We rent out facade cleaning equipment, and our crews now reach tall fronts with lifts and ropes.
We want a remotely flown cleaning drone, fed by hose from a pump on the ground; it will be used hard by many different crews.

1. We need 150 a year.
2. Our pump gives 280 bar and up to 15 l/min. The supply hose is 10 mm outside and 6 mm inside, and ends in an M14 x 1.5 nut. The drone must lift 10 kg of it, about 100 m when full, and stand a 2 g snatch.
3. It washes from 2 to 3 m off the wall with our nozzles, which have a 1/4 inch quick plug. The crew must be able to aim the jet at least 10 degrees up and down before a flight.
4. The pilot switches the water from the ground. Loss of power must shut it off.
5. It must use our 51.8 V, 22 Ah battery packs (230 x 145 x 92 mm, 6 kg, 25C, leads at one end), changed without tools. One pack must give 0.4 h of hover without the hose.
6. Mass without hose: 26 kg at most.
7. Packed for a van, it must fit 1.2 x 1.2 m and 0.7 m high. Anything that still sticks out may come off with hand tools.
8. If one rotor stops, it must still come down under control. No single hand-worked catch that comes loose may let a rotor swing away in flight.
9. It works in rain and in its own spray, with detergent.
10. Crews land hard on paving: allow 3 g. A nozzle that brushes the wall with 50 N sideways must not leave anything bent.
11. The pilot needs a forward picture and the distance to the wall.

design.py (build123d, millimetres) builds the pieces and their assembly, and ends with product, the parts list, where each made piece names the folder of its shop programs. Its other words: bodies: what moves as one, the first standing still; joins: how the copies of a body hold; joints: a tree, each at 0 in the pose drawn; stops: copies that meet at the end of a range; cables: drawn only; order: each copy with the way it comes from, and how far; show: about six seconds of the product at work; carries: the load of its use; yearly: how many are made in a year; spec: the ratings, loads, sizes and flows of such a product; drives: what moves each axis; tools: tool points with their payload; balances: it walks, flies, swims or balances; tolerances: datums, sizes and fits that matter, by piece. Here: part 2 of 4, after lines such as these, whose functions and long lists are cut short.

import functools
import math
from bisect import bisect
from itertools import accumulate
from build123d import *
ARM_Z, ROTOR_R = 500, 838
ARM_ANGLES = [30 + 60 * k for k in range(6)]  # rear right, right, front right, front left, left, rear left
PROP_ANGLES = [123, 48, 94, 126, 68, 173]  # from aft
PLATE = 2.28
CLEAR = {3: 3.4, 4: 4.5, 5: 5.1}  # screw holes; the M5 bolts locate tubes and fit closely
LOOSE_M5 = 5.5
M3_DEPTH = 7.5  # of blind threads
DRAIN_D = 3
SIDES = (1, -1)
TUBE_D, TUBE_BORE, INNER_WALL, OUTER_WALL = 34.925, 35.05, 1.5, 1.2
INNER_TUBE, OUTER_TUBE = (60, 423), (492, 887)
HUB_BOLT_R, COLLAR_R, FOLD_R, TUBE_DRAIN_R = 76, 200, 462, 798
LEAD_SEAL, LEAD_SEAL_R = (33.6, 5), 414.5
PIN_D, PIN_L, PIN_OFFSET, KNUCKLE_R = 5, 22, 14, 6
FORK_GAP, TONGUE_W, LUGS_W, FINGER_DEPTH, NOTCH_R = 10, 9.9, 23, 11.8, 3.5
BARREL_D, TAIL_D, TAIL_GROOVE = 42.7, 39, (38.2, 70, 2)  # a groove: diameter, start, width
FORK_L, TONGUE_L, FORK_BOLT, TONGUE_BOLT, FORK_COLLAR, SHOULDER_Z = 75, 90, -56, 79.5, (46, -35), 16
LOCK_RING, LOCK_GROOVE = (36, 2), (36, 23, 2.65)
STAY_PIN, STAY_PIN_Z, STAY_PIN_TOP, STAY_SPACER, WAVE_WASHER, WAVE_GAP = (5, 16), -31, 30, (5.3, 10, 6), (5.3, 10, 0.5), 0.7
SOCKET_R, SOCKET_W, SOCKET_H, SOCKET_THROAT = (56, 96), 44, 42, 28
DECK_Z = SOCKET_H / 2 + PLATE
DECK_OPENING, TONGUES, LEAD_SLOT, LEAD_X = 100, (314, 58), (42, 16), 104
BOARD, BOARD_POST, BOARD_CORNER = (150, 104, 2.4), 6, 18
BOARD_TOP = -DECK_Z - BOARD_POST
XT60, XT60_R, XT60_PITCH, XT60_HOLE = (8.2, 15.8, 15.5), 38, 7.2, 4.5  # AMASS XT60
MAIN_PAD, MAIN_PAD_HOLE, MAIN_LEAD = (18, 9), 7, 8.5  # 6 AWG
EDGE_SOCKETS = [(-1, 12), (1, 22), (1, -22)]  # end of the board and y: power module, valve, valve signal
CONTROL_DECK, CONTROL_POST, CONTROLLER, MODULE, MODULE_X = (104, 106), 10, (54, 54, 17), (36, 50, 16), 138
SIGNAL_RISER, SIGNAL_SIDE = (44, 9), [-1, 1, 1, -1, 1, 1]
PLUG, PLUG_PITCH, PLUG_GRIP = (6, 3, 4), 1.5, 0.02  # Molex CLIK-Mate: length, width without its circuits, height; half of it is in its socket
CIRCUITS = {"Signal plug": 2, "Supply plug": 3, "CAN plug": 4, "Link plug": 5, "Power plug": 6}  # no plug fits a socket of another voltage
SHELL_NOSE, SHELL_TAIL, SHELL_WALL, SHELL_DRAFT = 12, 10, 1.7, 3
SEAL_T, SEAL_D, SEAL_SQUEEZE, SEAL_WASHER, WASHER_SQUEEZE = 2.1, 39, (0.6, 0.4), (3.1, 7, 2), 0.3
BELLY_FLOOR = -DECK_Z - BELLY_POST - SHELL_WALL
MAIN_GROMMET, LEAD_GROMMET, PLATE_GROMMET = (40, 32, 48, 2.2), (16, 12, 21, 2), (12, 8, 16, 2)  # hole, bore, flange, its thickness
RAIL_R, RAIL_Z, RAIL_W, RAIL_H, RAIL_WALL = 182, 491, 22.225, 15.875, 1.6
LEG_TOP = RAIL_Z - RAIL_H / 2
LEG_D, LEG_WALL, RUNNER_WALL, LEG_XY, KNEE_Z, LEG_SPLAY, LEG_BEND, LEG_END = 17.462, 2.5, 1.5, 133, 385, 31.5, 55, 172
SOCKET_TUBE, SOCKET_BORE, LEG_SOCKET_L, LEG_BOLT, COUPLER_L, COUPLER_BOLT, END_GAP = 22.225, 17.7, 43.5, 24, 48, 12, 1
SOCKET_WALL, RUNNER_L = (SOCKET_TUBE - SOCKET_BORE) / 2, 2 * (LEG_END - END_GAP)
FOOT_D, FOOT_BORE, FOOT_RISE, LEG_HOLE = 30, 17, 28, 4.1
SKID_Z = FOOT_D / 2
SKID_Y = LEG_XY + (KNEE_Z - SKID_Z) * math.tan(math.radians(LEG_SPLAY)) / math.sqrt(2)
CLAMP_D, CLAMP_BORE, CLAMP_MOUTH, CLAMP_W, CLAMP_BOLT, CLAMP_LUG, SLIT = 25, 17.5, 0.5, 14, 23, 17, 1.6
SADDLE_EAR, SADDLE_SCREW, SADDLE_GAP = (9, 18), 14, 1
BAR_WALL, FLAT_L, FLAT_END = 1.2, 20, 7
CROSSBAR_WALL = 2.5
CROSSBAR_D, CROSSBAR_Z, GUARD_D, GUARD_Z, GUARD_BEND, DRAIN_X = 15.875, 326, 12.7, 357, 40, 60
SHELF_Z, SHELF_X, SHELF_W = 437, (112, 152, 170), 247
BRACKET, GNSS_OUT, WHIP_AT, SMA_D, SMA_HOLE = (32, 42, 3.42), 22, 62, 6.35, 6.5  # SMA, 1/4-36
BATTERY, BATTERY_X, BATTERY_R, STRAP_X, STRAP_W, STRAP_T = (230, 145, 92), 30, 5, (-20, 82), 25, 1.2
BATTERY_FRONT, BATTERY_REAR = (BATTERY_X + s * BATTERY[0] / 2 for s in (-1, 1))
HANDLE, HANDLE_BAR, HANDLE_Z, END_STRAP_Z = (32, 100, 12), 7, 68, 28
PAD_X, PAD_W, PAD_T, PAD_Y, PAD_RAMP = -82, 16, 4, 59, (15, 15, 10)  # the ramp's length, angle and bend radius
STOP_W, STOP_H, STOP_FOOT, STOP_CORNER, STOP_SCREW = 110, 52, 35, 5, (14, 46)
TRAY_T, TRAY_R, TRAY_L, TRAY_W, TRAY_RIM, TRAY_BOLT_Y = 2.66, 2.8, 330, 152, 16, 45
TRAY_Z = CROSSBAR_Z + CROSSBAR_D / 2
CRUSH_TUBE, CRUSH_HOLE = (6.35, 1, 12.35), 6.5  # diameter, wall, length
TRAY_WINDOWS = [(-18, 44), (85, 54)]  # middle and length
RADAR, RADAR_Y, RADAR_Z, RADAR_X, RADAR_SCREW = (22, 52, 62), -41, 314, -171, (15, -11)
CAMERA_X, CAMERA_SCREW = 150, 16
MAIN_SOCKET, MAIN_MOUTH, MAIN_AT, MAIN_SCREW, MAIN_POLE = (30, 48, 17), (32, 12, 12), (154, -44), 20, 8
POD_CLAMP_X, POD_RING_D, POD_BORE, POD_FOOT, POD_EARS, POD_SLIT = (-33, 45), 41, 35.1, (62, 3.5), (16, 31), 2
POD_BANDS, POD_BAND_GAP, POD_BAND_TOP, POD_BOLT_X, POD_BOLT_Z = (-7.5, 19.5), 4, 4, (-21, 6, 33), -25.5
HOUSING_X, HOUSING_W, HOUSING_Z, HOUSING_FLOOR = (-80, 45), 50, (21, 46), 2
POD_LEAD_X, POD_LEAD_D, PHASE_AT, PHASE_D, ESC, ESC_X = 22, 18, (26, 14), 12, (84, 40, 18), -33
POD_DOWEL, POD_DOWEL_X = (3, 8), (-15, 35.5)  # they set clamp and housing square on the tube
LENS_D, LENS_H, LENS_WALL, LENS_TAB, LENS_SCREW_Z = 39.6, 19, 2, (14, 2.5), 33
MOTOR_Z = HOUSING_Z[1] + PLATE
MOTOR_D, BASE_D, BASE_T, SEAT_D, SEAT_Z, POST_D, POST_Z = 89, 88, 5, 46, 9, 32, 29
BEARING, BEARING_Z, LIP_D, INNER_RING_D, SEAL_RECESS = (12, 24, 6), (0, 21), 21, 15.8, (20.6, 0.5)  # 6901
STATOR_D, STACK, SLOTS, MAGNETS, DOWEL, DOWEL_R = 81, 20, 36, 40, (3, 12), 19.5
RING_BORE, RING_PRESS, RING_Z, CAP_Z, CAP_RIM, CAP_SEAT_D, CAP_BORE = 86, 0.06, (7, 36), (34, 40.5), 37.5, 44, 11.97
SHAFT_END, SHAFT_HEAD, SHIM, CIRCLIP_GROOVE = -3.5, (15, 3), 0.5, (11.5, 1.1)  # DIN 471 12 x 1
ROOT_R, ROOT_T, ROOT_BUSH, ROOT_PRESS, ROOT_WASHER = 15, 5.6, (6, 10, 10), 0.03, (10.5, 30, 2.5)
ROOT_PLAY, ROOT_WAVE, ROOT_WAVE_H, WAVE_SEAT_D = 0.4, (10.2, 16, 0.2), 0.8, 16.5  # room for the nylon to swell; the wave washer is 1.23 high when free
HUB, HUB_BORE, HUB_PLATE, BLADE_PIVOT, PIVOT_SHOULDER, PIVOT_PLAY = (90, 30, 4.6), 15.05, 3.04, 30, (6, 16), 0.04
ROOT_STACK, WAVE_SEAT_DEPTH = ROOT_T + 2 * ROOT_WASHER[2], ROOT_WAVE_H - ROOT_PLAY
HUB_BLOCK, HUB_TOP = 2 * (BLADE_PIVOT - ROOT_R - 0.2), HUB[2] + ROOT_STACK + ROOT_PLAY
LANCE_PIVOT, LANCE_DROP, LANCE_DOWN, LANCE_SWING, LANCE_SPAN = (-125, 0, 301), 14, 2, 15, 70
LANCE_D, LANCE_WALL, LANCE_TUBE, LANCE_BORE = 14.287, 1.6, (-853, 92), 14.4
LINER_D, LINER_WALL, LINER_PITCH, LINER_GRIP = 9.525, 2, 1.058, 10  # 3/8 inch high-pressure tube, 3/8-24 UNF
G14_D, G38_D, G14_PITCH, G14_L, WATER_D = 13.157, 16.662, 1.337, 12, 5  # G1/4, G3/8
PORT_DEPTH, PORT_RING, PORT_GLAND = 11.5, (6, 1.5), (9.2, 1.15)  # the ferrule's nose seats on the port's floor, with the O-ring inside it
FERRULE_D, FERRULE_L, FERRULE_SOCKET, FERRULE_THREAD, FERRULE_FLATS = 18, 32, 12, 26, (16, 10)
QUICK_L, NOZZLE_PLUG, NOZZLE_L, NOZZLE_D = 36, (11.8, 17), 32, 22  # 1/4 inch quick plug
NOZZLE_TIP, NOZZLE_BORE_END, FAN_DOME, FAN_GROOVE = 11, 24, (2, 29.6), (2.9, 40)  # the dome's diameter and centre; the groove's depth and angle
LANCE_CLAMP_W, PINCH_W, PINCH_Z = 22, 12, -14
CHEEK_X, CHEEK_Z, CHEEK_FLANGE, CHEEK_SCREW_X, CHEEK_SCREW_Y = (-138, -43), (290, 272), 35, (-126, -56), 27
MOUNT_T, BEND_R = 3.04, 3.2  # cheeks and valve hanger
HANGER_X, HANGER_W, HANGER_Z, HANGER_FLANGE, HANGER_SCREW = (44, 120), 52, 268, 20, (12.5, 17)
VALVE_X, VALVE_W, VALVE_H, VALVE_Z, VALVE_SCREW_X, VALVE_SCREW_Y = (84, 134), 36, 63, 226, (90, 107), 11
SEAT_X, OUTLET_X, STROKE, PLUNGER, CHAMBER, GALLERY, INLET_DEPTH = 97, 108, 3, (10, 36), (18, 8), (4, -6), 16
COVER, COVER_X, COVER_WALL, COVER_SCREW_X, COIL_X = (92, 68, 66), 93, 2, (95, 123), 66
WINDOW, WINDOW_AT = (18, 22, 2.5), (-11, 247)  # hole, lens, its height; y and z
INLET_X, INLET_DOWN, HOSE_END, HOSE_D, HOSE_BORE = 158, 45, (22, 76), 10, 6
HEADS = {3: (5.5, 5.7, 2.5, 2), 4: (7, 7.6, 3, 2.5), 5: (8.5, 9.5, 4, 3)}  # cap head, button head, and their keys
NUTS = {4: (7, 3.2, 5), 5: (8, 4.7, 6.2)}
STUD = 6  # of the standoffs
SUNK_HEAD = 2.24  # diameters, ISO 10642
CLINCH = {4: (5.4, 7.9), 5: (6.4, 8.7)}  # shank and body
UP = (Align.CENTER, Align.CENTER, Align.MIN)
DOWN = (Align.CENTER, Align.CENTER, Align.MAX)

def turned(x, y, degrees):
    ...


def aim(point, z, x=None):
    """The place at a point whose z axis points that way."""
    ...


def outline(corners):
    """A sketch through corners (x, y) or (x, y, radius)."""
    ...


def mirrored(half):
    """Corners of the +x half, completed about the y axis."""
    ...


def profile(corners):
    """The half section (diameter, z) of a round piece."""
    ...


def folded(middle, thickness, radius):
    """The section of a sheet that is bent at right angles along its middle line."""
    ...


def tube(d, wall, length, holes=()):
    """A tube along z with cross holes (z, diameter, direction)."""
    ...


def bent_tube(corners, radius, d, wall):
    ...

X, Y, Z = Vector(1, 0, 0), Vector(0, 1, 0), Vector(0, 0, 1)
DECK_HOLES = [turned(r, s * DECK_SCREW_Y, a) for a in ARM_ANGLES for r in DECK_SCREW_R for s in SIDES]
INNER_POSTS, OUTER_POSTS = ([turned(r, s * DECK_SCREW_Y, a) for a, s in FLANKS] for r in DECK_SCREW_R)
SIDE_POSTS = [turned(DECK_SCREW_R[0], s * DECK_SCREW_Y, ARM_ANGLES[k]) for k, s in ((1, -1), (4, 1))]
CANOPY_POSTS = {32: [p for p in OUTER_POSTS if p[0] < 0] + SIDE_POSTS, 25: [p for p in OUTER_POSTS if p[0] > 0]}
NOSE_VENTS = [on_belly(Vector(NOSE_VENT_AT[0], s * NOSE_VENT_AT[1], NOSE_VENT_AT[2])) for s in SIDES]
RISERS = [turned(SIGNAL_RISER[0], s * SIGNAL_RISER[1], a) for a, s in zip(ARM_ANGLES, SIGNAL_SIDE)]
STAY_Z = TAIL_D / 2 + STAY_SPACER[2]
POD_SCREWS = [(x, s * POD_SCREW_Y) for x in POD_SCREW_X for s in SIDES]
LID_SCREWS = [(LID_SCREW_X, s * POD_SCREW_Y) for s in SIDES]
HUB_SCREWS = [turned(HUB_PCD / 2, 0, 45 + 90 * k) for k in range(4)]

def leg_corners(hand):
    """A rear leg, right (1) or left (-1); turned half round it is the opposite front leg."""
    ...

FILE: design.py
def lower_clamp(hand):
    """On the slant of a rear leg, its lug toward the other leg, so high that the crossbar lies at CROSSBAR_Z."""
    _, knee, heel, _ = leg_corners(hand)
    slant = (heel - knee).normalized()
    ears = (Y * -hand + slant * (hand * slant.Y)).normalized()
    face = Vector(slant.Z, 0, -slant.X).normalized()
    bar = knee + ears * CLAMP_BOLT + face * (CLAMP_W / 2 + CROSSBAR_WALL)
    return aim(knee + slant * ((CROSSBAR_Z - bar.Z) / slant.Z), ears.cross(face), ears)


CROSSBAR_X, CROSSBAR_HOLE, _ = (lower_clamp(1) * Pos(CLAMP_BOLT, CLAMP_W / 2 + CROSSBAR_WALL, 0)).position
GUARD_X, GUARD_HOLE_Z = LEG_XY - CLAMP_BOLT, SHELF_Z - CLAMP_W / 2


def flat_end(d, wall, screw):
    """A tube's end pressed shut, from z = 0, thin along y, with its hole; the tube is round again 1.2 d after the flat."""
    width = math.pi * (d - wall) / 2 + wall
    with BuildPart() as part:
        with BuildSketch():
            SlotOverall(width, 2 * wall)
        extrude(amount=FLAT_L)
        for inset, mode in ((0, Mode.ADD), (2 * wall - 0.02, Mode.SUBTRACT)):
            with BuildSketch(Plane.XY.offset(FLAT_L)):
                SlotOverall(width - inset, 2 * wall - inset)
            with BuildSketch(Plane.XY.offset(FLAT_L + 1.2 * d)):
                SlotOverall(d - inset + 0.06, d - inset + 0.02)
            loft(mode=mode)
        with Locations(aim((0, 0, FLAT_END), Y)):
            Cylinder(CLEAR[screw] / 2, d, mode=Mode.SUBTRACT)
    return part.part


def make_crossbar():
    half = CROSSBAR_HOLE + FLAT_END
    with BuildPart() as part:
        with BuildSketch(Plane.XZ):
            Circle(CROSSBAR_D / 2)
            Circle(CROSSBAR_D / 2 - CROSSBAR_WALL, mode=Mode.SUBTRACT)
        extrude(amount=half - FLAT_L - 1.2 * CROSSBAR_D, both=True)
        for s in SIDES:
            add(aim((0, s * half, 0), Y * -s, X) * flat_end(CROSSBAR_D, CROSSBAR_WALL, 5))
        with Locations([aim((0, s * TRAY_BOLT_Y, 0), CROSSBAR_UP) for s in SIDES]):
            Cylinder(CLEAR[4] / 2, 2 * CROSSBAR_D, mode=Mode.SUBTRACT)
            Cylinder(CRUSH_HOLE / 2, CROSSBAR_D, align=UP, mode=Mode.SUBTRACT)
    return part.part


def make_crush_tube():
    """It stands in the crossbar, so that the tray's screw clamps through solid metal."""
    return tube(*CRUSH_TUBE)


CROSSBAR_ROLL = 90 - math.degrees(math.atan(math.tan(math.radians(LEG_SPLAY)) / math.sqrt(2)))  # its flats lie in the plane of the legs
CROSSBAR_UP = Z.rotate(Axis.Y, -CROSSBAR_ROLL)


def guard_corners(cut=0.0):
    top = GUARD_HOLE_Z + FLAT_END - cut
    return [Vector(-GUARD_X, 0, top), Vector(-GUARD_X, 0, GUARD_Z), Vector(GUARD_X, 0, GUARD_Z), Vector(GUARD_X, 0, top)]


def make_side_guard():
    with BuildPart() as part:
        add(bent_tube(guard_corners(FLAT_L + 1.2 * GUARD_D), GUARD_BEND, GUARD_D, BAR_WALL))
        for end in guard_corners()[::3]:
            add(aim(end, -Z, X) * flat_end(GUARD_D, BAR_WALL, 4))
        with Locations([(s * DRAIN_X, 0, GUARD_Z) for s in SIDES]):
            Cylinder(DRAIN_D / 2, GUARD_D, align=DOWN, mode=Mode.SUBTRACT)  # vent and drain
    return part.part


CAMERA_SCREWS = [(CAMERA_X, s * CAMERA_SCREW) for s in SIDES]
MAIN_SCREWS = [(MAIN_AT[0], MAIN_AT[1] + s * MAIN_SCREW) for s in SIDES]


def make_shelf():
    """The front one carries the camera, the rear one the battery socket."""
    inner, outer, lip = SHELF_X
    with BuildPart() as part:
        with BuildSketch():
            add(outline([(x, y, 5) for y, x in mirrored([(SHELF_W / 2, inner), (SHELF_W / 2, outer), (90, outer), (70, lip)])]))
            with Locations([(LEG_XY, s * (LEG_XY - CLAMP_LUG)) for s in SIDES]):
                Circle(CLEAR[4] / 2, mode=Mode.SUBTRACT)
            with Locations(CAMERA_SCREWS + MAIN_SCREWS):
                Circle(CLEAR[3] / 2, mode=Mode.SUBTRACT)
        extrude(amount=PLATE)
        with Locations(MAIN_SCREWS):  # no head stands in the battery's way
            Cone(1.5 * SUNK_HEAD, 1.5, 1.5 * (SUNK_HEAD - 1), align=UP, mode=Mode.SUBTRACT)
    return part.part


# ---------------------------------------------------------------- tray, valve and lance
HANGER_SCREWS = [(x + way * HANGER_SCREW[0], s * HANGER_SCREW[1]) for x, way in zip(HANGER_X, (-1, 1)) for s in SIDES]
CHEEK_SCREWS = [(x, s * CHEEK_SCREW_Y) for s in SIDES for x in CHEEK_SCREW_X]
TRAY_BOLTS = [(t * CROSSBAR_X, s * TRAY_BOLT_Y) for t in SIDES for s in SIDES]
STOP_SCREWS = [(BATTERY_FRONT - STOP_SCREW[0], s * STOP_SCREW[1]) for s in SIDES]
VALVE_SCREWS = [(x, s * VALVE_SCREW_Y) for x in VALVE_SCREW_X for s in SIDES]
RADAR_SCREWS = [(RADAR_X + TRAY_T, RADAR_Y + s * RADAR_SCREW[0], RADAR_Z + RADAR_SCREW[1]) for s in SIDES]
TRAY_MID, TRAY_TOP, TAB_W, TAB_Z = TRAY_Z + TRAY_T / 2, TRAY_Z + TRAY_T, 46, 295


def make_battery_tray():
    side = (TRAY_W + TRAY_T) / 2
    with BuildPart() as part:
        extrude(Plane.YZ * folded(mirrored([(side, TRAY_Z + TRAY_RIM), (side, TRAY_MID)]), TRAY_T, TRAY_R), amount=TRAY_L / 2, both=True)
        tab = folded([(-TRAY_L / 2, TRAY_MID), (RADAR_X + TRAY_T / 2, TRAY_MID), (RADAR_X + TRAY_T / 2, TAB_Z)], TRAY_T, TRAY_R)
        extrude(Plane.XZ.offset(-RADAR_Y) * tab, amount=TAB_W / 2, both=True)
        with BuildSketch(Plane.XY.offset(TRAY_Z)):
            for x, length in TRAY_WINDOWS:
                with Locations((x, 0)):
                    RectangleRounded(length, 64, 10)
            with Locations(HANGER_SCREWS + CHEEK_SCREWS):
                Circle(CLINCH[4][0] / 2)
            with Locations(TRAY_BOLTS + STOP_SCREWS):
                Circle(CLEAR[4] / 2)
        extrude(amount=TRAY_T, mode=Mode.SUBTRACT)
        with Locations([aim(p, X) for p in RADAR_SCREWS]):
            Cylinder(CLEAR[3] / 2, 2 * TRAY_T, mode=Mode.SUBTRACT)
    return part.part


def make_battery_pad():
    """A slide that stands over the tray's screws; past the tray's rear edge it bends down into a ramp."""
    length, angle, radius = PAD_RAMP
    knees = [TRAY_L / 2 + r * math.tan(math.radians(angle / 2)) for r in (radius, radius + PAD_T)]
    ends = [(knees[0] + x, z) for x, z in (turned(length, t, -angle) for t in (0, PAD_T))]
    with BuildPart() as part:
        with BuildSketch(Plane.XZ):
            add(outline([(PAD_X, 0), (knees[0], 0, radius), *ends, (knees[1], PAD_T, radius + PAD_T), (PAD_X, PAD_T)]))
        extrude(amount=PAD_W / 2, both=True)
    return part.part


def make_battery_stop():
    """The end strap draws the battery against it."""
    wall, foot = BATTERY_FRONT - TRAY_T / 2, TRAY_T / 2
    with BuildPart() as part:
        extrude(Plane.XZ * folded([(BATTERY_FRONT - STOP_FOOT, foot), (wall, foot), (wall, STOP_H)], TRAY_T, TRAY_R), amount=STOP_W / 2, both=True)
        fillet(part.edges().filter_by(Axis.X).group_by(Axis.Z)[-1] + part.edges().filter_by(Axis.Z).group_by(Axis.X)[0], STOP_CORNER)
        with Locations(STOP_SCREWS):
            Cylinder(CLEAR[4] / 2, TRAY_T, align=UP, mode=Mode.SUBTRACT)
    return part.part


def make_valve_hanger():
    (front, rear), half, high = HANGER_X, MOUNT_T / 2, TRAY_Z - MOUNT_T / 2
    with BuildPart() as part:
        hat = folded([(front - HANGER_FLANGE, high), (front + half, high), (front + half, HANGER_Z + half),
                      (rear - half, HANGER_Z + half), (rear - half, high), (rear + HANGER_FLANGE, high)], MOUNT_T, BEND_R)
        extrude(Plane.XZ * hat, amount=HANGER_W / 2, both=True)
        with BuildSketch():
            with Locations(HANGER_SCREWS):
                Circle(CLEAR[4] / 2)
            with Locations(VALVE_SCREWS):
                Circle(LOOSE_M5 / 2)
            with Locations((COIL_X, 0)):
                Circle(PLATE_GROMMET[0] / 2)
        extrude(amount=TRAY_Z, mode=Mode.SUBTRACT)
    return part.part


def make_valve_cover():
    length, width, height = COVER
    with BuildPart() as part:
        with Locations((COVER_X, 0, HANGER_Z)):
            Box(length, width, height, align=DOWN)
        fillet(part.edges().filter_by(Axis.Z) + part.edges().group_by(Axis.Z)[0], 6)
        offset(amount=-COVER_WALL, openings=part.faces().sort_by(Axis.Z)[-1])
        with Locations([(x, 0, HANGER_Z - height) for x in COVER_SCREW_X]):
            Cylinder(7, height - VALVE_H, align=UP)
            Cylinder(CLEAR[4] / 2, height, align=UP, mode=Mode.SUBTRACT)
        with Locations((COIL_X, 0, HANGER_Z - height)):
            Cylinder(2, COVER_WALL, align=UP, mode=Mode.SUBTRACT)  # drain
        with Locations(aim((COVER_X - length / 2, *WINDOW_AT), X)):
            Cylinder(WINDOW[0] / 2, COVER_WALL, align=UP, mode=Mode.SUBTRACT)
        for way in (X, Y):  # it slides up round the inlet and the outlet
            with BuildSketch(Plane(origin=(OUTLET_X, 0, VALVE_Z), x_dir=Z, z_dir=way)):
                SlotCenterPoint((height / 2, 0), (0, 0), 27)
            extrude(amount=width, mode=Mode.SUBTRACT)
    return part.part


def cheek(hand):
    wall, high = hand * (LANCE_CLAMP_W + MOUNT_T) / 2, TRAY_Z - MOUNT_T / 2
    (front, rear), pivot = CHEEK_X, LANCE_PIVOT[::2]
    with BuildPart() as part:
        extrude(Plane.YZ.offset(front) * folded([(wall, CHEEK_Z[1]), (wall, high), (hand * CHEEK_FLANGE, high)], MOUNT_T, BEND_R), amount=rear - front, dir=X)
        with BuildSketch(Plane.XZ):
            add(outline([(front, TRAY_Z), (front, CHEEK_Z[0], 8), (rear - 30, CHEEK_Z[1], 8), (rear, CHEEK_Z[1], 8), (rear, TRAY_Z)]))
            with Locations(pivot):
                Circle(2.6, mode=Mode.SUBTRACT)
            with BuildLine(mode=Mode.PRIVATE) as arc:
                CenterArc(pivot, LANCE_SPAN, -LANCE_SWING, 2 * LANCE_SWING)
            SlotArc(arc.edge(), 5.4, mode=Mode.SUBTRACT)
        extrude(amount=CHEEK_FLANGE, both=True, mode=Mode.INTERSECT)
        with Locations([(x, hand * CHEEK_SCREW_Y, high) for x in CHEEK_SCREW_X]):
            Cylinder(CLEAR[4] / 2, MOUNT_T, mode=Mode.SUBTRACT)
    return part.part


def make_right_cheek():
    return cheek(1)


def make_left_cheek():
    return cheek(-1)


def make_lance_clamp():
    """The lance runs along z; y is upright in the aircraft."""
    half, ear = LANCE_CLAMP_W / 2, PINCH_W / 2
    with BuildPart() as part:
        with BuildSketch():
            add(outline(mirrored([(ear, PINCH_Z - 5, 1.5), (ear, -9.5, NOTCH_R), (half, -5, 4), (half, LANCE_DROP + 6, 1.5)])))
            Circle(LANCE_BORE / 2, mode=Mode.SUBTRACT)
            Rectangle(SLIT, LANCE_CLAMP_W, align=(Align.CENTER, Align.MAX), mode=Mode.SUBTRACT)
        extrude(amount=CLAMP_W / 2, both=True)
        with Locations(aim((0, LANCE_DROP, 0), X)):
            Cylinder(CLEAR[5] / 2, LANCE_CLAMP_W, mode=Mode.SUBTRACT)
        with Locations(aim((0, PINCH_Z, 0), X)):
            Cylinder(CLEAR[3] / 2, PINCH_W, align=UP, mode=Mode.SUBTRACT)
            Cylinder(1.5, PINCH_W, align=DOWN, mode=Mode.SUBTRACT)  # M3
    return part.part


LANCE_L = LANCE_TUBE[1] - LANCE_TUBE[0]


def make_lance_tube():
    return tube(LANCE_D, LANCE_WALL, LANCE_L)


def make_lance_liner():
    return tube(LINER_D, LINER_WALL, LANCE_L + 2 * LINER_GRIP)


FERRULE_END, FERRULE_RELIEF, FERRULE_CORE = FERRULE_L + G14_L, (11.2, 3), 8.5


def make_lance_ferrule():
    (neck, relief), (gland, deep) = FERRULE_RELIEF, PORT_GLAND
    with BuildPart() as part:
        revolve(profile([(FERRULE_D - 1, 0), (FERRULE_D, 0.5), (FERRULE_D, FERRULE_L - 0.5), (FERRULE_D - 1, FERRULE_L), (neck, FERRULE_L),
                         (neck, FERRULE_L + relief), (G14_D, FERRULE_L + relief), (G14_D, FERRULE_END - 0.9), (G14_D - 1.8, FERRULE_END),
                         (gland, FERRULE_END), (gland, FERRULE_END - deep), (WATER_D, FERRULE_END - deep),
                         (WATER_D, FERRULE_THREAD + 2), (FERRULE_CORE, FERRULE_THREAD + 2), (FERRULE_CORE, FERRULE_THREAD),
                         (LINER_D, FERRULE_THREAD), (LINER_D, FERRULE_SOCKET),
                         (LANCE_BORE, FERRULE_SOCKET), (LANCE_BORE, 0.4), (LANCE_BORE + 0.8, 0)]), Axis.Z)
        with Locations([aim((s * FERRULE_FLATS[0] / 2, 0, FERRULE_L), X * s, Y) for s in SIDES]):
            Box(FERRULE_D, 2 * FERRULE_FLATS[1], 2, align=UP, mode=Mode.SUBTRACT)  # spanner flats
    return part.part


# ---------------------------------------------------------------- bought parts
NOZZLE_GROOVE = (9.6, 8, 12)  # for the coupler's balls: diameter, from, to
NOZZLE_ROOT = [(NOZZLE_PLUG[0], NOZZLE_PLUG[1] + 2), (NOZZLE_PLUG[0] + 2, NOZZLE_PLUG[1] + 3)]
NOZZLE_HEAD = [(NOZZLE_D, NOZZLE_PLUG[1] + 3), (NOZZLE_D, NOZZLE_L - 7), (NOZZLE_D - 4, NOZZLE_L - 5), (NOZZLE_TIP + 2, NOZZLE_L - 5),
               (NOZZLE_TIP, NOZZLE_L - 4), (NOZZLE_TIP, NOZZLE_L - 1), (NOZZLE_TIP - 2, NOZZLE_L)]


def make_nozzle():
    """A V groove opens the bore's blind dome into a cat's eye, which spreads the jet into an upright fan."""
    plug, (groove, low, high), (dome_d, dome_z), (depth, angle) = NOZZLE_PLUG[0], NOZZLE_GROOVE, FAN_DOME, FAN_GROOVE
    with BuildPart() as part:
        revolve(profile([(plug - 1.6, 0), (plug, 1.5), (plug, low), (groove, low), (groove, high), (plug, high), *NOZZLE_ROOT, *NOZZLE_HEAD,
                         (0, NOZZLE_L), (0, dome_z), (dome_d, dome_z), (dome_d, NOZZLE_BORE_END + 2), (WATER_D, NOZZLE_BORE_END), (WATER_D, 0)]), Axis.Z)
        with Locations((0, 0, dome_z)):
            Sphere(dome_d / 2, arc_size1=0, align=UP, mode=Mode.SUBTRACT)
        vee = outline([(0, NOZZLE_L - depth), *((s * depth * math.tan(math.radians(angle / 2)), NOZZLE_L) for s in SIDES)])
        extrude(Plane.YZ * vee, amount=NOZZLE_TIP, both=True, mode=Mode.SUBTRACT)
    return part.part


def make_cap_screw(d, length):
    head, _, key, _ = HEADS[d]
    with BuildPart() as part:
        Cylinder(d / 2, length, align=DOWN)
        Cylinder(head / 2, d, align=UP)
        with BuildSketch(Plane.XY.offset(d)):
            RegularPolygon(key / 2, 6, major_radius=False)
        extrude(amount=-0.55 * d, mode=Mode.SUBTRACT)
    return part.part


def make_button_screw(d, length):
    _, head, _, key = HEADS[d]
    with BuildPart() as part:
        revolve(profile([(0, -length), (d, -length), (d, 0), (head, 0), (head, 0.1 * d), (0.8 * head, 0.35 * d), (0.45 * head, 0.55 * d), (0, 0.55 * d)]), Axis.Z)
        with BuildSketch(Plane.XY.offset(0.55 * d)):
            RegularPolygon(key / 2, 6, major_radius=False)
        extrude(amount=-0.35 * d, mode=Mode.SUBTRACT)
    return part.part


def hexagon(across, low, high, bore=0):
    with BuildPart() as part:
        with BuildSketch(Plane.XY.offset(low)):
            RegularPolygon(across / 2, 6, major_radius=False)
            if bore:
                Circle(bore / 2, mode=Mode.SUBTRACT)
        extrude(amount=high - low)
    return part.part


def round_part(corners):
    with BuildPart() as part:
        revolve(profile(corners), Axis.Z)
    return part.part


def make_countersunk_screw(d, length):
    with BuildPart() as part:
        revolve(profile([(0, -length), (d, -length), (d, (1 - SUNK_HEAD) * d / 2), (SUNK_HEAD * d, 0), (0, 0)]), Axis.Z)
        add(hexagon(HEADS[d][3], -0.4 * d, 0), mode=Mode.SUBTRACT)
    return part.part


def make_locknut(d):
    across, body, height = NUTS[d]
    with BuildPart() as part:
        add(hexagon(across, 0, body, d))
        revolve(profile([(d, body), (0.94 * across, body), (0.8 * across, height), (d, height)]), Axis.Z)
    return part.part


def make_clinch_nut(d):
    shank, body = CLINCH[d]
    return round_part([(d, -0.9), (shank, -0.9), (shank, 0), (body, 0), (body, 2), (d, 2)])


def make_ring(bore, outside, thickness):
    return tube(outside, (outside - bore) / 2, thickness)


def make_blade_wave_washer():
    """Three waves, at their working height."""
    *rims, thickness = ROOT_WAVE
    rise = (ROOT_WAVE_H - thickness) / 2
    edges = [Edge.make_spline([(*turned(d / 2, 0, a), rise * (1 + math.cos(math.radians(3 * a)))) for a in range(0, 360, 10)], periodic=True) for d in rims]
    with BuildPart() as part:
        extrude(Face.make_surface_from_curves(*edges), amount=thickness, dir=Z)
    return part.part


def make_bearing_outer_ring():
    """With its balls and seals."""
    (_, d, width), (seal, recess), bore = BEARING, SEAL_RECESS, INNER_RING_D + 0.5
    return round_part([(bore, recess), (seal, recess), (seal, 0), (d, 0), (d, width), (seal, width), (seal, width - recess), (bore, width - recess)])


def make_dowel(d, length):
    return round_part([(0, 0), (0.8 * d, 0), (d, 0.1 * d), (d, length - 0.1 * d), (0.8 * d, length), (0, length)])


def make_standoff(length):
    with BuildPart() as part:
        add(hexagon(5.5, 0, length))
        Cylinder(1.5, STUD, align=DOWN)
        with Locations((0, 0, length)):
            Cylinder(1.5, min(STUD, length - 1.5), align=DOWN, mode=Mode.SUBTRACT)
    return part.part


def make_grommet(hole, bore, flange, lip, panel=SHELL_WALL):
    return round_part([(bore, -lip), (flange, -lip, 1), (flange, 0), (hole, 0), (hole, panel), (flange, panel), (flange, panel + lip, 1), (bore, panel + lip)])


def make_cable_bush(hole, bore, length):
    return round_part([(bore, -length), (hole - 0.6, -length), (hole + 0.3, 1 - length), (hole + 0.3, 0), (hole + 3, 0), (hole + 3, 1.5, 0.6), (bore, 1.5)])


def make_panel_plug(hole, head, height, panel):
    """Its hollow shank has a barb that snaps behind the panel."""
    barb, bore = -panel - 0.3, hole - 1.6
    return round_part([(0, 0), (bore, 0), (bore, barb - 1.5), (hole - 0.6, barb - 1.5), (hole + 0.6, barb), (hole, barb), (hole, 0), (head, 0),
                       (head, height, 0.8 * height), (0, height)])


def make_pivot_screw():
    d, length = PIVOT_SHOULDER[0] - PIVOT_PLAY, PIVOT_SHOULDER[1]
    with BuildPart() as part:
        revolve(profile([(0, -9.5), (5, -9.5), (5, -2.4), (3.9, -2.4), (3.9, 0), (d, 0), (d, length), (10, length), (10, length + 4.5), (0, length + 4.5)]), Axis.Z)
        add(hexagon(3, length + 2.1, length + 4.5), mode=Mode.SUBTRACT)
    return part.part


def make_shaft_circlip():
    inner = CIRCLIP_GROOVE[0] / 2
    with BuildPart() as part:
        with BuildSketch():
            with Locations((0, 0.35)):
                Circle(inner + 1.45)
            with Locations((0, -6)):
                RectangleRounded(9, 4.4, 1)
            Circle(inner, mode=Mode.SUBTRACT)
            Rectangle(2.6, 10, align=(Align.CENTER, Align.MAX), mode=Mode.SUBTRACT)
            with Locations([(s * 2.9, -6.7) for s in SIDES]):
                Circle(0.85, mode=Mode.SUBTRACT)
        extrude(amount=1)
    return part.part


def make_stator():
    with BuildPart() as part:
        revolve(profile([(POST_D + 1.2, 0), (56, 0), (56, STACK), (POST_D, STACK), (POST_D, 0.6)]), Axis.Z)
        with Locations((-DOWEL_R, 0)):
            Cylinder(1.55, STACK, align=UP, mode=Mode.SUBTRACT)
        with Locations((0, 0, STACK / 2)):
            with PolarLocations(33.2, SLOTS):
                Box(11.6, 4.2, STACK + 6)  # coils
            with PolarLocations(STATOR_D / 2 - 0.9, SLOTS):
                Box(1.6, 5.6, STACK)  # pole shoes
    return part.part


def make_magnet_ring():
    low, high = RING_Z
    with BuildPart() as part:
        revolve(profile([(RING_BORE, low), (MOTOR_D, low), (MOTOR_D, high), (RING_BORE + 1, high), (RING_BORE, high - 0.5)]), Axis.Z)
        with Locations((0, 0, SEAT_Z)), PolarLocations(STATOR_D / 2 + 1.5, MAGNETS):
            Box(2.2, 5.4, STACK, align=UP)
    return part.part


def make_lamp():
    with BuildPart() as part:
        Cylinder(TUBE_D / 2 - OUTER_WALL - 0.2, 6, align=DOWN)
        Cylinder(TUBE_D / 2 - 0.6, 2, align=UP)
        with PolarLocations(8, 6):
            Cone(3.5, 2, 7, align=UP)
    return part.part


def plug_size(kind, grip=0):
    return PLUG[0], PLUG[1] + PLUG_PITCH * CIRCUITS[kind], PLUG[2] + 2 * grip


def case(size, sockets=(), screws=(), radius=3):
    """A unit's case standing on z = 0, with sockets (kind of plug, place) and tapped M3 holes."""
    with BuildPart() as part:
        Box(*size, align=UP)
        fillet(part.edges().filter_by(Axis.Z), radius)
        chamfer(part.edges().group_by(Axis.Z)[-1], radius / 3)
        for kind, place in sockets:
            with Locations(place):
                Box(*plug_size(kind), mode=Mode.SUBTRACT)
        for place in screws:
            with Locations(place):
                Cylinder(1.5, M3_DEPTH, align=DOWN, mode=Mode.SUBTRACT)
    return part.part


PORT_Z, LOW_ROW, HIGH_ROW, HALF_CONTROLLER = 9, 5.5, 12, CONTROLLER[0] / 2
MOTOR_PORTS = [("Signal plug", (*(max(-HALF_CONTROLLER, min(HALF_CONTROLLER, v)) for v in p), HIGH_ROW)) for p in RISERS]
CONTROLLER_PORTS = {name: (kind, (s * HALF_CONTROLLER, y, LOW_ROW if y else HIGH_ROW)) for name, kind, s, y in (
    ("radar", "CAN plug", -1, 0), ("power", "Power plug", -1, -8), ("satellite", "CAN plug", -1, 8),
    ("battery", "CAN plug", 1, 0), ("receiver", "Link plug", 1, 8), ("valve", "Signal plug", 1, -8))}
MODULE_PORTS = [(MODULE[0] / 2, s * 13, PORT_Z) for s in SIDES]
EDGE_SOCKET, SUPPLY_SOCKET = (8, 10, 5.4), (8, 11.5, 5.4)
EDGE_PORT = (EDGE_SOCKET[0] / 2, 0, EDGE_SOCKET[2] / 2)
PORTS = {"Flight controller": [*MOTOR_PORTS, *CONTROLLER_PORTS.values()], "Satellite module": [("CAN plug", MODULE_PORTS[0])],
         "Receiver": [("Link plug", port) for port in MODULE_PORTS], "Power module": [*zip(("Power plug", "Supply plug"), MODULE_PORTS)],
         "Supply socket": [("Supply plug", EDGE_PORT)], "Edge socket": [("Signal plug", EDGE_PORT)]}


def make_plug(kind):
    with BuildPart() as part:
        Box(*plug_size(kind, PLUG_GRIP))
    return part.part


def xt60_section(inset):
    """Two corners are cut off, so that it mates one way only."""
    x, y = XT60[0] / 2 - inset, XT60[1] / 2 - inset
    return outline(mirrored([(x - 2, -y), (x, 2 - y), (x, y)]))


def make_motor_socket():
    with BuildPart() as part:
        extrude(xt60_section(0), amount=8)
        extrude(xt60_section(0.8 - PLUG_GRIP), amount=XT60[2])
    return part.part


def make_motor_plug():
    with BuildPart() as part:
        extrude(xt60_section(0), amount=XT60[2])
        extrude(xt60_section(0.8), amount=XT60[2] - 8, mode=Mode.SUBTRACT)
    return part.part


def make_battery_socket():
    length, _, height = MAIN_SOCKET
    with BuildPart() as part:
        add(case(MAIN_SOCKET, screws=[aim((0, s * MAIN_SCREW, 0), -Z) for s in SIDES]))
        with BuildSketch(Plane(origin=(length / 2, 0, height / 2), x_dir=Y, z_dir=X)):
            Trapezoid(*MAIN_MOUTH[:2], 75)
        extrude(amount=-MAIN_MOUTH[2], mode=Mode.SUBTRACT)
    return part.part


def make_battery_plug():
    width, height, depth = MAIN_MOUTH
    with BuildPart() as part:
        with BuildSketch(Plane.YZ):
            Trapezoid(width, height + 2 * PLUG_GRIP, 75)
        extrude(amount=-depth)
        with BuildSketch(Plane.YZ):
            RectangleRounded(width + 4, height + 4, 4)
        extrude(amount=MAIN_SOCKET[0])
    return part.part


def make_battery():
    reach, width, height = HANDLE
    with BuildPart() as part:
        Box(*BATTERY, align=UP)
        fillet(part.edges(), BATTERY_R)
        with BuildSketch(Plane.XY.offset(HANDLE_Z)), Locations((BATTERY[0] / 2, 0)):
            RectangleRounded(2 * reach, width, 5 + HANDLE_BAR)
            RectangleRounded(2 * (reach - HANDLE_BAR), width - 2 * HANDLE_BAR, 5, mode=Mode.SUBTRACT)
        extrude(amount=height)
    return part.part


BATTERY_Z = TRAY_TOP + PAD_T


def make_battery_strap():
    side, top = TRAY_W / 2 + TRAY_T, BATTERY_Z + BATTERY[2]
    with BuildPart() as part:
        with BuildSketch(Plane.YZ):
            for t, mode in ((STRAP_T, Mode.ADD), (0, Mode.SUBTRACT)):
                add(outline(mirrored([(side + t, TRAY_Z - t, TRAY_R + TRAY_T + t), (side + t, TRAY_Z + TRAY_RIM), (BATTERY[1] / 2 + t, top + t, BATTERY_R + t)])), mode=mode)
        extrude(amount=STRAP_W / 2, both=True)
    return part.part


def make_end_strap():
    side = BATTERY[1] / 2
    with BuildPart() as part:
        with BuildSketch():
            for t, mode in ((STRAP_T, Mode.ADD), (0, Mode.SUBTRACT)):
                half = [(STOP_W / 2, BATTERY_FRONT - TRAY_T - t), (side + t, BATTERY_FRONT - t, BATTERY_R + t), (side + t, BATTERY_REAR + t, BATTERY_R + t)]
                add(outline([(x, y, *r) for y, x, *r in mirrored(half)]), mode=mode)
        extrude(amount=STRAP_W / 2, both=True)
    return part.part


def make_camera():
    """It hangs from z = 0 and looks along +x, with a lamp on each side."""
    with BuildPart() as part:
        with BuildSketch(Plane.YZ):
            with Locations((0, -17)):
                RectangleRounded(100, 34, 12)
        extrude(amount=13, both=True)
        for y, d in ((0, 22), (33, 26), (-33, 26)):
            with Locations(aim((18, y, -17), X)):
                Cylinder(d / 2, 6, align=DOWN)
                Cone(d / 2 - 6, d / 2 - 2, 3, align=DOWN, mode=Mode.SUBTRACT)
        with Locations([(0, s * CAMERA_SCREW) for s in SIDES]):
            Cylinder(1.5, M3_DEPTH, align=DOWN, mode=Mode.SUBTRACT)
    return part.part


GNSS_STUD, WHIP_STUD = 12.5, 25  # each leaves the 5.6 that an SMA plug needs beyond the nut


def make_satellite_antenna():
    return round_part([(0, -GNSS_STUD), (SMA_D, -GNSS_STUD), (SMA_D, 0), (14, 0), (14, 4), (10, 6), (10, 28), (21, 33), (21, 42), (18, 45), (17, 79, 3), (0, 79)])


def make_radio_antenna():
    return round_part([(0, -WHIP_STUD), (SMA_D, -WHIP_STUD), (SMA_D, 0), (11, 0), (11, 22), (8, 28), (6.5, 130, 2), (0, 130)])


def make_foot_sleeve():
    """Foam tube as it lies on the heel of the rear right leg."""
    _, knee, heel, end = leg_corners(1)
    up = (knee - heel).normalized()
    reach = LEG_BEND / math.tan(math.radians(up.get_angle(-X) / 2)) + FOOT_RISE
    return bent_tube([heel + up * reach, heel, end + X * (COUPLER_L / 2)], LEG_BEND, FOOT_D, (FOOT_D - FOOT_BORE) / 2)


def make_valve_body():
    """A gallery leads the supply over the plunger, so that pressure holds it shut; the outlet lies under the seat. The pilot bore is left undrawn"""
    (front, rear), back, guide = VALVE_X, SEAT_X - STROKE - PLUNGER[1], PLUNGER[0] + 0.1
    with BuildPart() as part:
        with Locations(((front + rear) / 2, 0, HANGER_Z)):
            Box(rear - front, VALVE_W, VALVE_H, align=DOWN)
        chamfer(part.edges().filter_by(Axis.Z), 2)
        with Locations(aim((front, 0, VALVE_Z), -X)):
            Cylinder(VALVE_W / 2 - 2, 33, align=UP)  # coil
        with Locations((COIL_X, 0, VALVE_Z)):
            Box(18, 18, 28, align=UP)  # its plug, with a lamp
        add(aim((0, 0, VALVE_Z), X) * round_part([(0, back), (guide, back), (guide, SEAT_X - CHAMBER[1]), (CHAMBER[0], SEAT_X - CHAMBER[1]), (CHAMBER[0], SEAT_X),
                                                  (WATER_D, SEAT_X), (WATER_D, OUTLET_X + 4), (0, OUTLET_X + 4)]), mode=Mode.SUBTRACT)
        with Locations(aim((rear, 0, VALVE_Z), X)):
            Cylinder(G38_D / 2, INLET_DEPTH, align=DOWN, mode=Mode.SUBTRACT)
        with Locations(aim((rear, GALLERY[1], VALVE_Z), X)):
            Cylinder(GALLERY[0] / 2, rear - SEAT_X + 1, align=DOWN, mode=Mode.SUBTRACT)
        with Locations(aim((OUTLET_X, VALVE_W / 2, VALVE_Z), Y)):
            Cylinder(G14_D / 2, 11, align=DOWN, mode=Mode.SUBTRACT)
            Cylinder(3, VALVE_W / 2, align=DOWN, mode=Mode.SUBTRACT)
        with Locations([(x, y, HANGER_Z) for x, y in VALVE_SCREWS]):
            Cylinder(2.5, 12, align=DOWN, mode=Mode.SUBTRACT)  # M5
        with Locations([(x, 0, HANGER_Z - VALVE_H) for x in COVER_SCREW_X]):
            Cylinder(2, 9, align=UP, mode=Mode.SUBTRACT)  # M4
    return part.part


INLET_WAY = X.rotate(Axis.Y, INLET_DOWN)

def make_inlet_swivel():
    """G3/8 into the valve, M14 x 1.5 to the hose, which hangs from it."""
    face = VALVE_X[1] - INLET_X
    with BuildPart() as part:
        add(aim((0, 0, 0), X) * round_part([(0, face - G14_L), (G38_D, face - G14_L), (G38_D, face), (21, face), (21, -14), (34, -14, 4), (34, 13, 10), (0, 13)]))
        add(aim((0, 0, 0), X) * hexagon(22, face, face + 8))
        with Locations(aim((0, 0, 0), INLET_WAY)):
            Cylinder(7, HOSE_END[0] + 10, align=UP)
        with Locations(aim((0, 0, 0), INLET_WAY), aim((0, 0, 0), -X)):
            Cylinder(3, 50, align=UP, mode=Mode.SUBTRACT)
        Sphere(4, mode=Mode.SUBTRACT)
    return part.part


def make_hose_end():
    length = HOSE_END[1] - HOSE_END[0]
    with BuildPart() as part:
        add(hexagon(19, 0, 15, 14))
        revolve(profile([(HOSE_BORE, 10), (15, 10), (15, 15), (12, 16), (12, 20), (19, 21), (19, length - 12), (12, length), (HOSE_BORE, length)]), Axis.Z)
    return part.part


LINK_END, ELBOW_X = 36, 22
OUTLET_END, OUTLET_SWIVEL = 48, (21, 8, 22)  # the swivel's diameter, from, to


def make_outlet_fitting():
    """Its tail turns on a ball race, so that pitching the lance doesn't twist the link hose."""
    d, start, end = OUTLET_SWIVEL
    with BuildPart() as part:
        add(hexagon(19, 0, 7, WATER_D))
        revolve(profile([(WATER_D, -10), (G14_D, -10), (G14_D, start), (d, start), (d, end), (15, end + 1), (15, OUTLET_END), (WATER_D, OUTLET_END)]), Axis.Z)
    return part.part


O_RING = (7, 2)
O_RING_GAP = 0.8 * O_RING[1]


def g14_port():
    """A female G1/4 from z = 0, with a flat floor."""
    return profile([(0, 0), (G14_D, 0), (G14_D, PORT_DEPTH), (0, PORT_DEPTH)])


def make_lance_elbow():
    with BuildPart() as part:
        add(hexagon(17, 0, 13))
        revolve(profile([(0, 0), (16, 0), (16, ELBOW_X + 8.5, 1), (0, ELBOW_X + 8.5)]), Axis.Z)
        with Locations(aim((0, 0, ELBOW_X), Y)):
            Cylinder(7, LINK_END, align=UP)
            Cylinder(WATER_D / 2, LINK_END, align=UP, mode=Mode.SUBTRACT)
        revolve(g14_port(), Axis.Z, mode=Mode.SUBTRACT)
        Cylinder(3, ELBOW_X + 3, align=UP, mode=Mode.SUBTRACT)
    return part.part


NOZZLE_AT = QUICK_L - NOZZLE_PLUG[1]


def make_quick_coupler():
    """The ring of locking balls is drawn as a rib"""
    bore, ball = NOZZLE_PLUG[0] + 0.1, NOZZLE_AT + NOZZLE_GROOVE[1]
    with BuildPart() as part:
        add(hexagon(17, 0, 12, WATER_D))
        revolve(profile([(WATER_D, 0), (16, 0), (16, 15), (21, 15), (23, 16), (23, 21), (20, 23), (20, 27), (23, 29), (23, QUICK_L - 2), (17, QUICK_L), (bore, QUICK_L),
                         (bore, ball + 3), (bore - 1, ball + 1), (bore - 1, ball), (bore, ball), (bore, NOZZLE_AT - O_RING_GAP), (WATER_D, NOZZLE_AT - O_RING_GAP)]), Axis.Z)
        revolve(g14_port(), Axis.Z, mode=Mode.SUBTRACT)
    return part.part


def make_o_ring(bore, cord):
    with BuildPart() as part:
        Torus((bore + cord) / 2, cord / 2)
    return part.part


# ---------------------------------------------------------------- where the copies go
HERE, ALONG, FLIP = Location(), Rot(0, 90, 0), Rot(180, 0, 0)  # ALONG lays a piece's z on x
HEADING = Rot(0, 0, 90)
CENTRE = Pos(0, 0, ARM_Z)
ENDS = [HERE, Rot(0, 0, 180)]  # rear, front
ARMS = [CENTRE * Rot(0, 0, a) for a in ARM_ANGLES]
FOLDS = [arm * Pos(FOLD_R, 0, 0) for arm in ARMS]
PODS = [arm * Pos(ROTOR_R, 0, 0) for arm in ARMS]
MOTORS = [pod * Pos(0, 0, MOTOR_Z) for pod in PODS]
ROTORS = [motor * Rot(0, 0, prop - arm) for motor, prop, arm in zip(MOTORS, PROP_ANGLES, ARM_ANGLES)]
HUBS = [rotor * Pos(0, 0, CAP_Z[1]) for rotor in ROTORS]
PIVOTS = [hub * end * Pos(BLADE_PIVOT, 0, HUB[2]) for hub in HUBS for end in ENDS]
BLADES = [pivot * Pos(0, 0, ROOT_WASHER[2] + ROOT_T / 2) for pivot in PIVOTS]
RAILS = {a: Rot(0, 0, a) * Pos(RAIL_R, 0, RAIL_Z) * Rot(0, 0, -90) for a in (60, 120, 240, 300)}
BRACKETS = [RAILS[a] * Pos(0, 0, RAIL_H / 2) for a in (120, 240)]
WHIPS = [RAILS[60] * Pos(-WHIP_AT, 0, 0), RAILS[300] * Pos(WHIP_AT, 0, 0)]
CORNERS = [(1, 1), (-1, 1), (1, -1), (-1, -1)]  # the legs: rear and front on the right, rear and front on the left
LEG_TOPS = [Pos(t * LEG_XY, s * LEG_XY, LEG_TOP) for t, s in CORNERS]
UPPER_CLAMPS = [aim((t * LEG_XY, s * LEG_XY, GUARD_HOLE_Z), Z * (-t * s), X * -t) for t, s in CORNERS]
LOWER_CLAMPS = [ENDS[t < 0] * lower_clamp(t * s) for t, s in CORNERS]
OTHER_FOOT = Pos(0, -SKID_Y, SKID_Z) * Rot(2 * (CROSSBAR_ROLL - 90), 0, 0) * Pos(0, -SKID_Y, -SKID_Z)
CONTROL = CENTRE * Pos(0, 0, DECK_Z + CONTROL_POST + PLATE)
SATELLITE, RECEIVER = (CENTRE * end * Pos(-MODULE_X, 0, DECK_Z) for end in ENDS)
POWER_MODULE = CENTRE * Pos(-MODULE_X, 0, SOCKET_H / 2) * FLIP
EDGES = [CENTRE * Pos(t * (BOARD[0] - EDGE_SOCKET[0]) / 2, y, BOARD_TOP) * ENDS[t < 0] for t, y in EDGE_SOCKETS]
MAIN = Pos(*MAIN_AT, SHELF_Z + PLATE)
LANCE = Pos(LANCE_PIVOT) * Rot(0, -LANCE_DOWN, 0) * Pos(0, 0, -LANCE_DROP)
LANCE_ENDS = [LANCE * Pos(LANCE_TUBE[0], 0, 0) * Rot(0, -90, 0), LANCE * Pos(LANCE_TUBE[1], 0, 0) * ALONG]
TIP, TAIL = (end * Pos(0, 0, FERRULE_END - FERRULE_SOCKET - PORT_DEPTH) for end in LANCE_ENDS)
INLET, OUTLET = Pos(INLET_X, 0, VALVE_Z), aim((OUTLET_X, VALVE_W / 2, VALVE_Z), Y)
CHEEK_OUT = LANCE_CLAMP_W / 2 + MOUNT_T


def on_top(places, z):
    return [CENTRE * Pos(x, y, z) for x, y in places]


def beneath(places, z):
    return [place * FLIP for place in on_top(places, z)]


def each(frames, *places):
    return [frame * place for frame in frames for place in places]


WELLS = [place for post, places in CANOPY_POSTS.items() for place in on_top(places, DECK_Z + post + SHELL_WALL)]
ON_WASHER = Pos(0, 0, SEAL_WASHER[2] - WASHER_SQUEEZE)
ON_GUARD, ON_CROSSBAR = (aim((CLAMP_BOLT, CLAMP_W / 2 + 2 * wall, 0), Y) for wall in (BAR_WALL, CROSSBAR_WALL))
AT = {
    "Lower deck": [CENTRE * Pos(0, 0, -DECK_Z)],
    "Upper deck": [CENTRE * Pos(0, 0, SOCKET_H / 2)],
    "Arm socket": each(ARMS, ALONG),
    "Deck screw": on_top([p for p in DECK_HOLES if p not in INNER_POSTS + OUTER_POSTS + SIDE_POSTS], DECK_Z)
    + beneath([p for p in DECK_HOLES if p not in INNER_POSTS + OUTER_POSTS], -DECK_Z),
    "Board standoff": beneath(INNER_POSTS, -DECK_Z),
    "Belly standoff": beneath(OUTER_POSTS, -DECK_Z),
    "Controller standoff": on_top(INNER_POSTS, DECK_Z),
    "Tall canopy standoff": on_top(CANOPY_POSTS[max(CANOPY_POSTS)], DECK_Z),
    "Short canopy standoff": on_top(CANOPY_POSTS[min(CANOPY_POSTS)], DECK_Z),
    "Power board": [CENTRE * Pos(0, 0, BOARD_TOP - BOARD[2])],
    "Board screw": beneath(INNER_POSTS, BOARD_TOP - BOARD[2]),
    "Motor socket": each(ARMS, Pos(XT60_R, 0, BOARD_TOP)),
    "Motor plug": each(ARMS, Pos(XT60_R, 0, BOARD_TOP + 8)),
    "Supply socket": EDGES[:2],
    "Edge socket": EDGES[2:],
    "Controller deck": [CONTROL * Pos(0, 0, -PLATE)],
    "Deck grommet": on_top(RISERS, DECK_Z + CONTROL_POST),
    "Controller screw": on_top(INNER_POSTS, DECK_Z + CONTROL_POST + PLATE),
    "Flight controller": [CONTROL],
    "Satellite module": [SATELLITE],
    "Receiver": [RECEIVER],
    "Power module": [POWER_MODULE],
    "Belly shell": [CENTRE],
    "Nose vent": [CENTRE * vent.location for vent in NOSE_VENTS],
    "Main grommet": on_top([(MAIN_PAD[0], 0)], BELLY_FLOOR),
    "Lead grommet": on_top([(s * LEAD_X, 0) for s in SIDES], BELLY_FLOOR),
    "Belly screw": each(beneath(OUTER_POSTS, BELLY_FLOOR), ON_WASHER),
    "Shell seal": [CENTRE * FLIP, CENTRE],
    "Canopy": [CENTRE],
    "Sealing washer": beneath(OUTER_POSTS, BELLY_FLOOR) + WELLS,
    "Canopy screw": each(WELLS, ON_WASHER),

    "Inner tube": each(ARMS, Pos(INNER_TUBE[0], 0, 0) * ALONG),
    "Hub bolt": each(ARMS, Pos(HUB_BOLT_R, 0, DECK_Z)),
    "Hub nut": each(ARMS, Pos(HUB_BOLT_R, 0, -DECK_Z) * FLIP),
    "Rail collar": each(ARMS, Pos(COLLAR_R, 0, 0) * ALONG),
    "Lead seal": [arm * aim(X * LEAD_SEAL_R, X * s, Y * s) * Pos(0, 0, -LEAD_SEAL[1] / 2) for arm, s in zip(ARMS, SIGNAL_SIDE)],
    "Fold fork": each(FOLDS, ALONG),
    "Fork bolt": each(FOLDS, aim((FORK_BOLT, TAIL_D / 2, 0), Y)),
    "Fork nut": each(FOLDS, aim((FORK_BOLT, -TAIL_D / 2, 0), -Y)),
    "Fold pin": each(FOLDS, Pos(0, PIN_OFFSET, -PIN_L / 2)),
    "Fold tongue": each(FOLDS, ALONG),
    "Lock sleeve": each(FOLDS, ALONG),
    "Lock ring": each(FOLDS, Pos(LOCK_GROOVE[1] + LOCK_GROOVE[2] / 2, 0, 0) * ALONG),
    "Stay pin": each(FOLDS, Pos(STAY_PIN_Z, 0, STAY_PIN_TOP - STAY_PIN[1])),
    "Stay spacer": each(FOLDS, Pos(TONGUE_BOLT, 0, TAIL_D / 2)),
    "Arm stay": each(FOLDS, Pos(TONGUE_BOLT, 0, STAY_Z) * ENDS[1]),
    "Stay washer": each(FOLDS, Pos(TONGUE_BOLT, 0, STAY_Z + PLATE)),
    "Tongue bolt": each(FOLDS, Pos(TONGUE_BOLT, 0, STAY_Z + PLATE + WAVE_GAP)),
    "Tongue nut": each(FOLDS, aim((TONGUE_BOLT, 0, -TAIL_D / 2), -Z, Y)),
    "Outer tube": each(ARMS, Pos(OUTER_TUBE[0], 0, 0) * ALONG),

    "Pod clamp": PODS,
    "Pod dowel": each(PODS, *[Pos(x, 0, HOUSING_Z[0] + HOUSING_FLOOR - 0.2 - POD_DOWEL[1]) for x in POD_DOWEL_X]),
    "Pod clamp screw": each(PODS, *[aim((x, POD_EARS[0] / 2, POD_BOLT_Z), Y) for x in POD_BOLT_X]),
    "Pod housing": PODS,
    "Speed controller": each(PODS, Pos(ESC_X, 0, HOUSING_Z[0] + HOUSING_FLOOR)),
    "Pod bush": each(PODS, Pos(POD_LEAD_X, 0, HOUSING_Z[0] + HOUSING_FLOOR)),
    "Phase bush": each(PODS, Pos(*PHASE_AT, HOUSING_Z[1]) * FLIP),
    "Pod lid": each(PODS, Pos(0, 0, HOUSING_Z[1])),
    "Lid screw": each(MOTORS, *[Pos(x, y, 0) for x, y in LID_SCREWS]),
    "Motor screw": each(PODS, *[Pos(x, y, HOUSING_Z[0] - POD_FOOT[1]) * FLIP for x, y in POD_SCREWS]),
    "Lamp": each(ARMS, Pos(OUTER_TUBE[1], 0, 0) * ALONG),
    "Lamp lens": each(PODS, Pos(HOUSING_X[1], 0, 0) * ALONG),
    "Lens screw": each(PODS, Pos(HOUSING_X[1] + LENS_TAB[1], 0, LENS_SCREW_Z) * ALONG),
    "Motor base": MOTORS,
    "Stator dowel": each(MOTORS, Pos(-DOWEL_R, 0, 2)),
    "Stator": each(MOTORS, Pos(0, 0, SEAT_Z)),
    "Bearing outer ring": each(MOTORS, *[Pos(0, 0, z) for z in BEARING_Z]),
    "Bearing inner ring": each(MOTORS, *[Pos(0, 0, z) for z in BEARING_Z]),
    "Bearing spacer": each(MOTORS, Pos(0, 0, BEARING[2])),
    "Shaft spacer": each(MOTORS, Pos(0, 0, BEARING[2])),
    "Motor shaft": ROTORS,
    "Shaft shim": each(ROTORS, FLIP),
    "Shaft circlip": each(ROTORS, Pos(0, 0, -SHIM) * FLIP),
    "Bell cap": ROTORS,
    "Magnet ring": ROTORS,
    "Propeller hub": HUBS,
    "Hub plate": each(HUBS, Pos(0, 0, HUB_TOP)),
    "Propeller screw": each(HUBS, *[Pos(x, y, HUB_TOP + HUB_PLATE) for x, y in HUB_SCREWS]),
    "Pivot screw": each(PIVOTS, Pos(0, 0, HUB_TOP + HUB_PLATE - PIVOT_SHOULDER[1] - HUB[2])),
    "Pivot nut": each(PIVOTS, Pos(0, 0, -HUB[2]) * FLIP),  # in a vent of the bell cap; run up until it touches, so that the root keeps its play
    "Blade washer": each(PIVOTS, HERE, Pos(0, 0, ROOT_WASHER[2] + ROOT_T)),
    "Blade wave washer": each(PIVOTS, Pos(0, 0, ROOT_STACK)),
    "Blade bush": each(BLADES, Pos(0, 0, -ROOT_BUSH[2] / 2)),
    "Blade CCW": [place for i, place in enumerate(BLADES) if i // 2 % 2 == 0],
    "Blade CW": [place for i, place in enumerate(BLADES) if i // 2 % 2 == 1],

    "Front rail": [RAILS[120], RAILS[240]],
    "Rear rail": [RAILS[60], RAILS[300] * Rot(0, 180, 0)],
    "Leg socket": each(LEG_TOPS, FLIP),
    "Antenna bracket": BRACKETS,
    "Satellite antenna": each(BRACKETS, Pos(0, GNSS_OUT, BRACKET[2])),
    "Radio antenna": each(WHIPS, Pos(0, 0, -RAIL_H / 2) * FLIP),
    "Antenna nut": each(BRACKETS, Pos(0, GNSS_OUT, 0) * FLIP) + each(WHIPS, Pos(0, 0, RAIL_H / 2)),
    "Leg A": ENDS,
    "Leg B": ENDS,
    "Leg screw": [top * aim((0, s * SOCKET_TUBE / 2, -LEG_BOLT), Y * s) for top, (_, s) in zip(LEG_TOPS, CORNERS)],
    "Leg nut": [top * aim((0, -s * SOCKET_TUBE / 2, -LEG_BOLT), Y * -s) for top, (_, s) in zip(LEG_TOPS, CORNERS)],
    "Foot sleeve": [ENDS[t < 0] * (HERE if t == s else OTHER_FOOT) for t, s in CORNERS],
    "Runner": [Pos(-RUNNER_L / 2, s * SKID_Y, SKID_Z) * ALONG for s in SIDES],
    "Skid coupler": [Pos(t * LEG_END - COUPLER_L / 2, s * SKID_Y, SKID_Z) * ALONG for t, s in CORNERS],
    "Coupler screw": [aim((t * LEG_END + u * COUPLER_BOLT, s * (SKID_Y + SOCKET_TUBE / 2), SKID_Z), Y * s) for t, s in CORNERS for u in SIDES],
    "Coupler nut": [aim((t * LEG_END + u * COUPLER_BOLT, s * (SKID_Y - SOCKET_TUBE / 2), SKID_Z), Y * -s) for t, s in CORNERS for u in SIDES],
    "Leg clamp": UPPER_CLAMPS,
    "Leg clamp screw": each(UPPER_CLAMPS, ON_GUARD),
    "Leg saddle": LOWER_CLAMPS,
    "Saddle cap": LOWER_CLAMPS,
    "Saddle screw": each(LOWER_CLAMPS, *[aim((-SADDLE_EAR[0], s * SADDLE_SCREW, 0), -X) for s in SIDES]),
    "Crossbar screw": each(LOWER_CLAMPS, ON_CROSSBAR),
    "Crossbar": each(ENDS, Pos(CROSSBAR_X, 0, CROSSBAR_Z) * Rot(0, CROSSBAR_ROLL, 0)),
    "Side guard": each(ENDS, Pos(0, LEG_XY + CLAMP_W / 2 + BAR_WALL, 0)),
    "Shelf": each(ENDS, Pos(0, 0, SHELF_Z)),
    "Shelf screw": [Pos(t * LEG_XY, s * (LEG_XY - CLAMP_LUG), SHELF_Z + PLATE) for t, s in CORNERS],
    "Camera": [ENDS[1] * Pos(CAMERA_X, 0, SHELF_Z)],
    "Camera screw": [ENDS[1] * Pos(x, y, SHELF_Z + PLATE) for x, y in CAMERA_SCREWS],
    "Battery socket": [MAIN],
    "Socket screw": [Pos(x, y, SHELF_Z) * FLIP for x, y in MAIN_SCREWS],
    "Battery plug": [MAIN * Pos(MAIN_SOCKET[0] / 2, 0, MAIN_SOCKET[2] / 2)],

    "Battery tray": [HERE],
    "Clinch nut": [Pos(x, y, TRAY_TOP) for x, y in HANGER_SCREWS + CHEEK_SCREWS],
    "Crush tube": [Pos(x, y, TRAY_Z) * FLIP for x, y in TRAY_BOLTS],
    "Tray screw": [Pos(x, y, TRAY_TOP) for x, y in TRAY_BOLTS],
    "Tray nut": [Pos(x, y, TRAY_Z - CROSSBAR_D) * FLIP for x, y in TRAY_BOLTS],
    "Battery pad": [Pos(0, s * PAD_Y, TRAY_TOP) for s in SIDES],
    "Battery stop": [Pos(0, 0, TRAY_TOP)],
    "Stop screw": [Pos(x, y, TRAY_TOP + TRAY_T) for x, y in STOP_SCREWS],
    "Stop nut": [Pos(x, y, TRAY_Z) * FLIP for x, y in STOP_SCREWS],
    "Battery": [Pos(BATTERY_X, 0, BATTERY_Z)],
    "Battery strap": [Pos(x, 0, 0) for x in STRAP_X],
    "End strap": [Pos(0, 0, BATTERY_Z + END_STRAP_Z)],
    "Radar": [Pos(RADAR_X - RADAR[0] / 2, RADAR_Y, RADAR_Z - RADAR[2] / 2)],
    "Radar screw": [aim(p, X) for p in RADAR_SCREWS],
    "Hanger screw": [Pos(x, y, TRAY_Z - MOUNT_T) * FLIP for x, y in HANGER_SCREWS + CHEEK_SCREWS],
    "Valve hanger": [HERE],
    "Hanger grommet": [Pos(COIL_X, 0, HANGER_Z)],
    "Valve body": [HERE],
    "Valve plunger": [aim((SEAT_X - STROKE, 0, VALVE_Z), -X)],
    "Valve screw": [Pos(x, y, HANGER_Z + MOUNT_T) for x, y in VALVE_SCREWS],
    "Valve cover": [HERE],
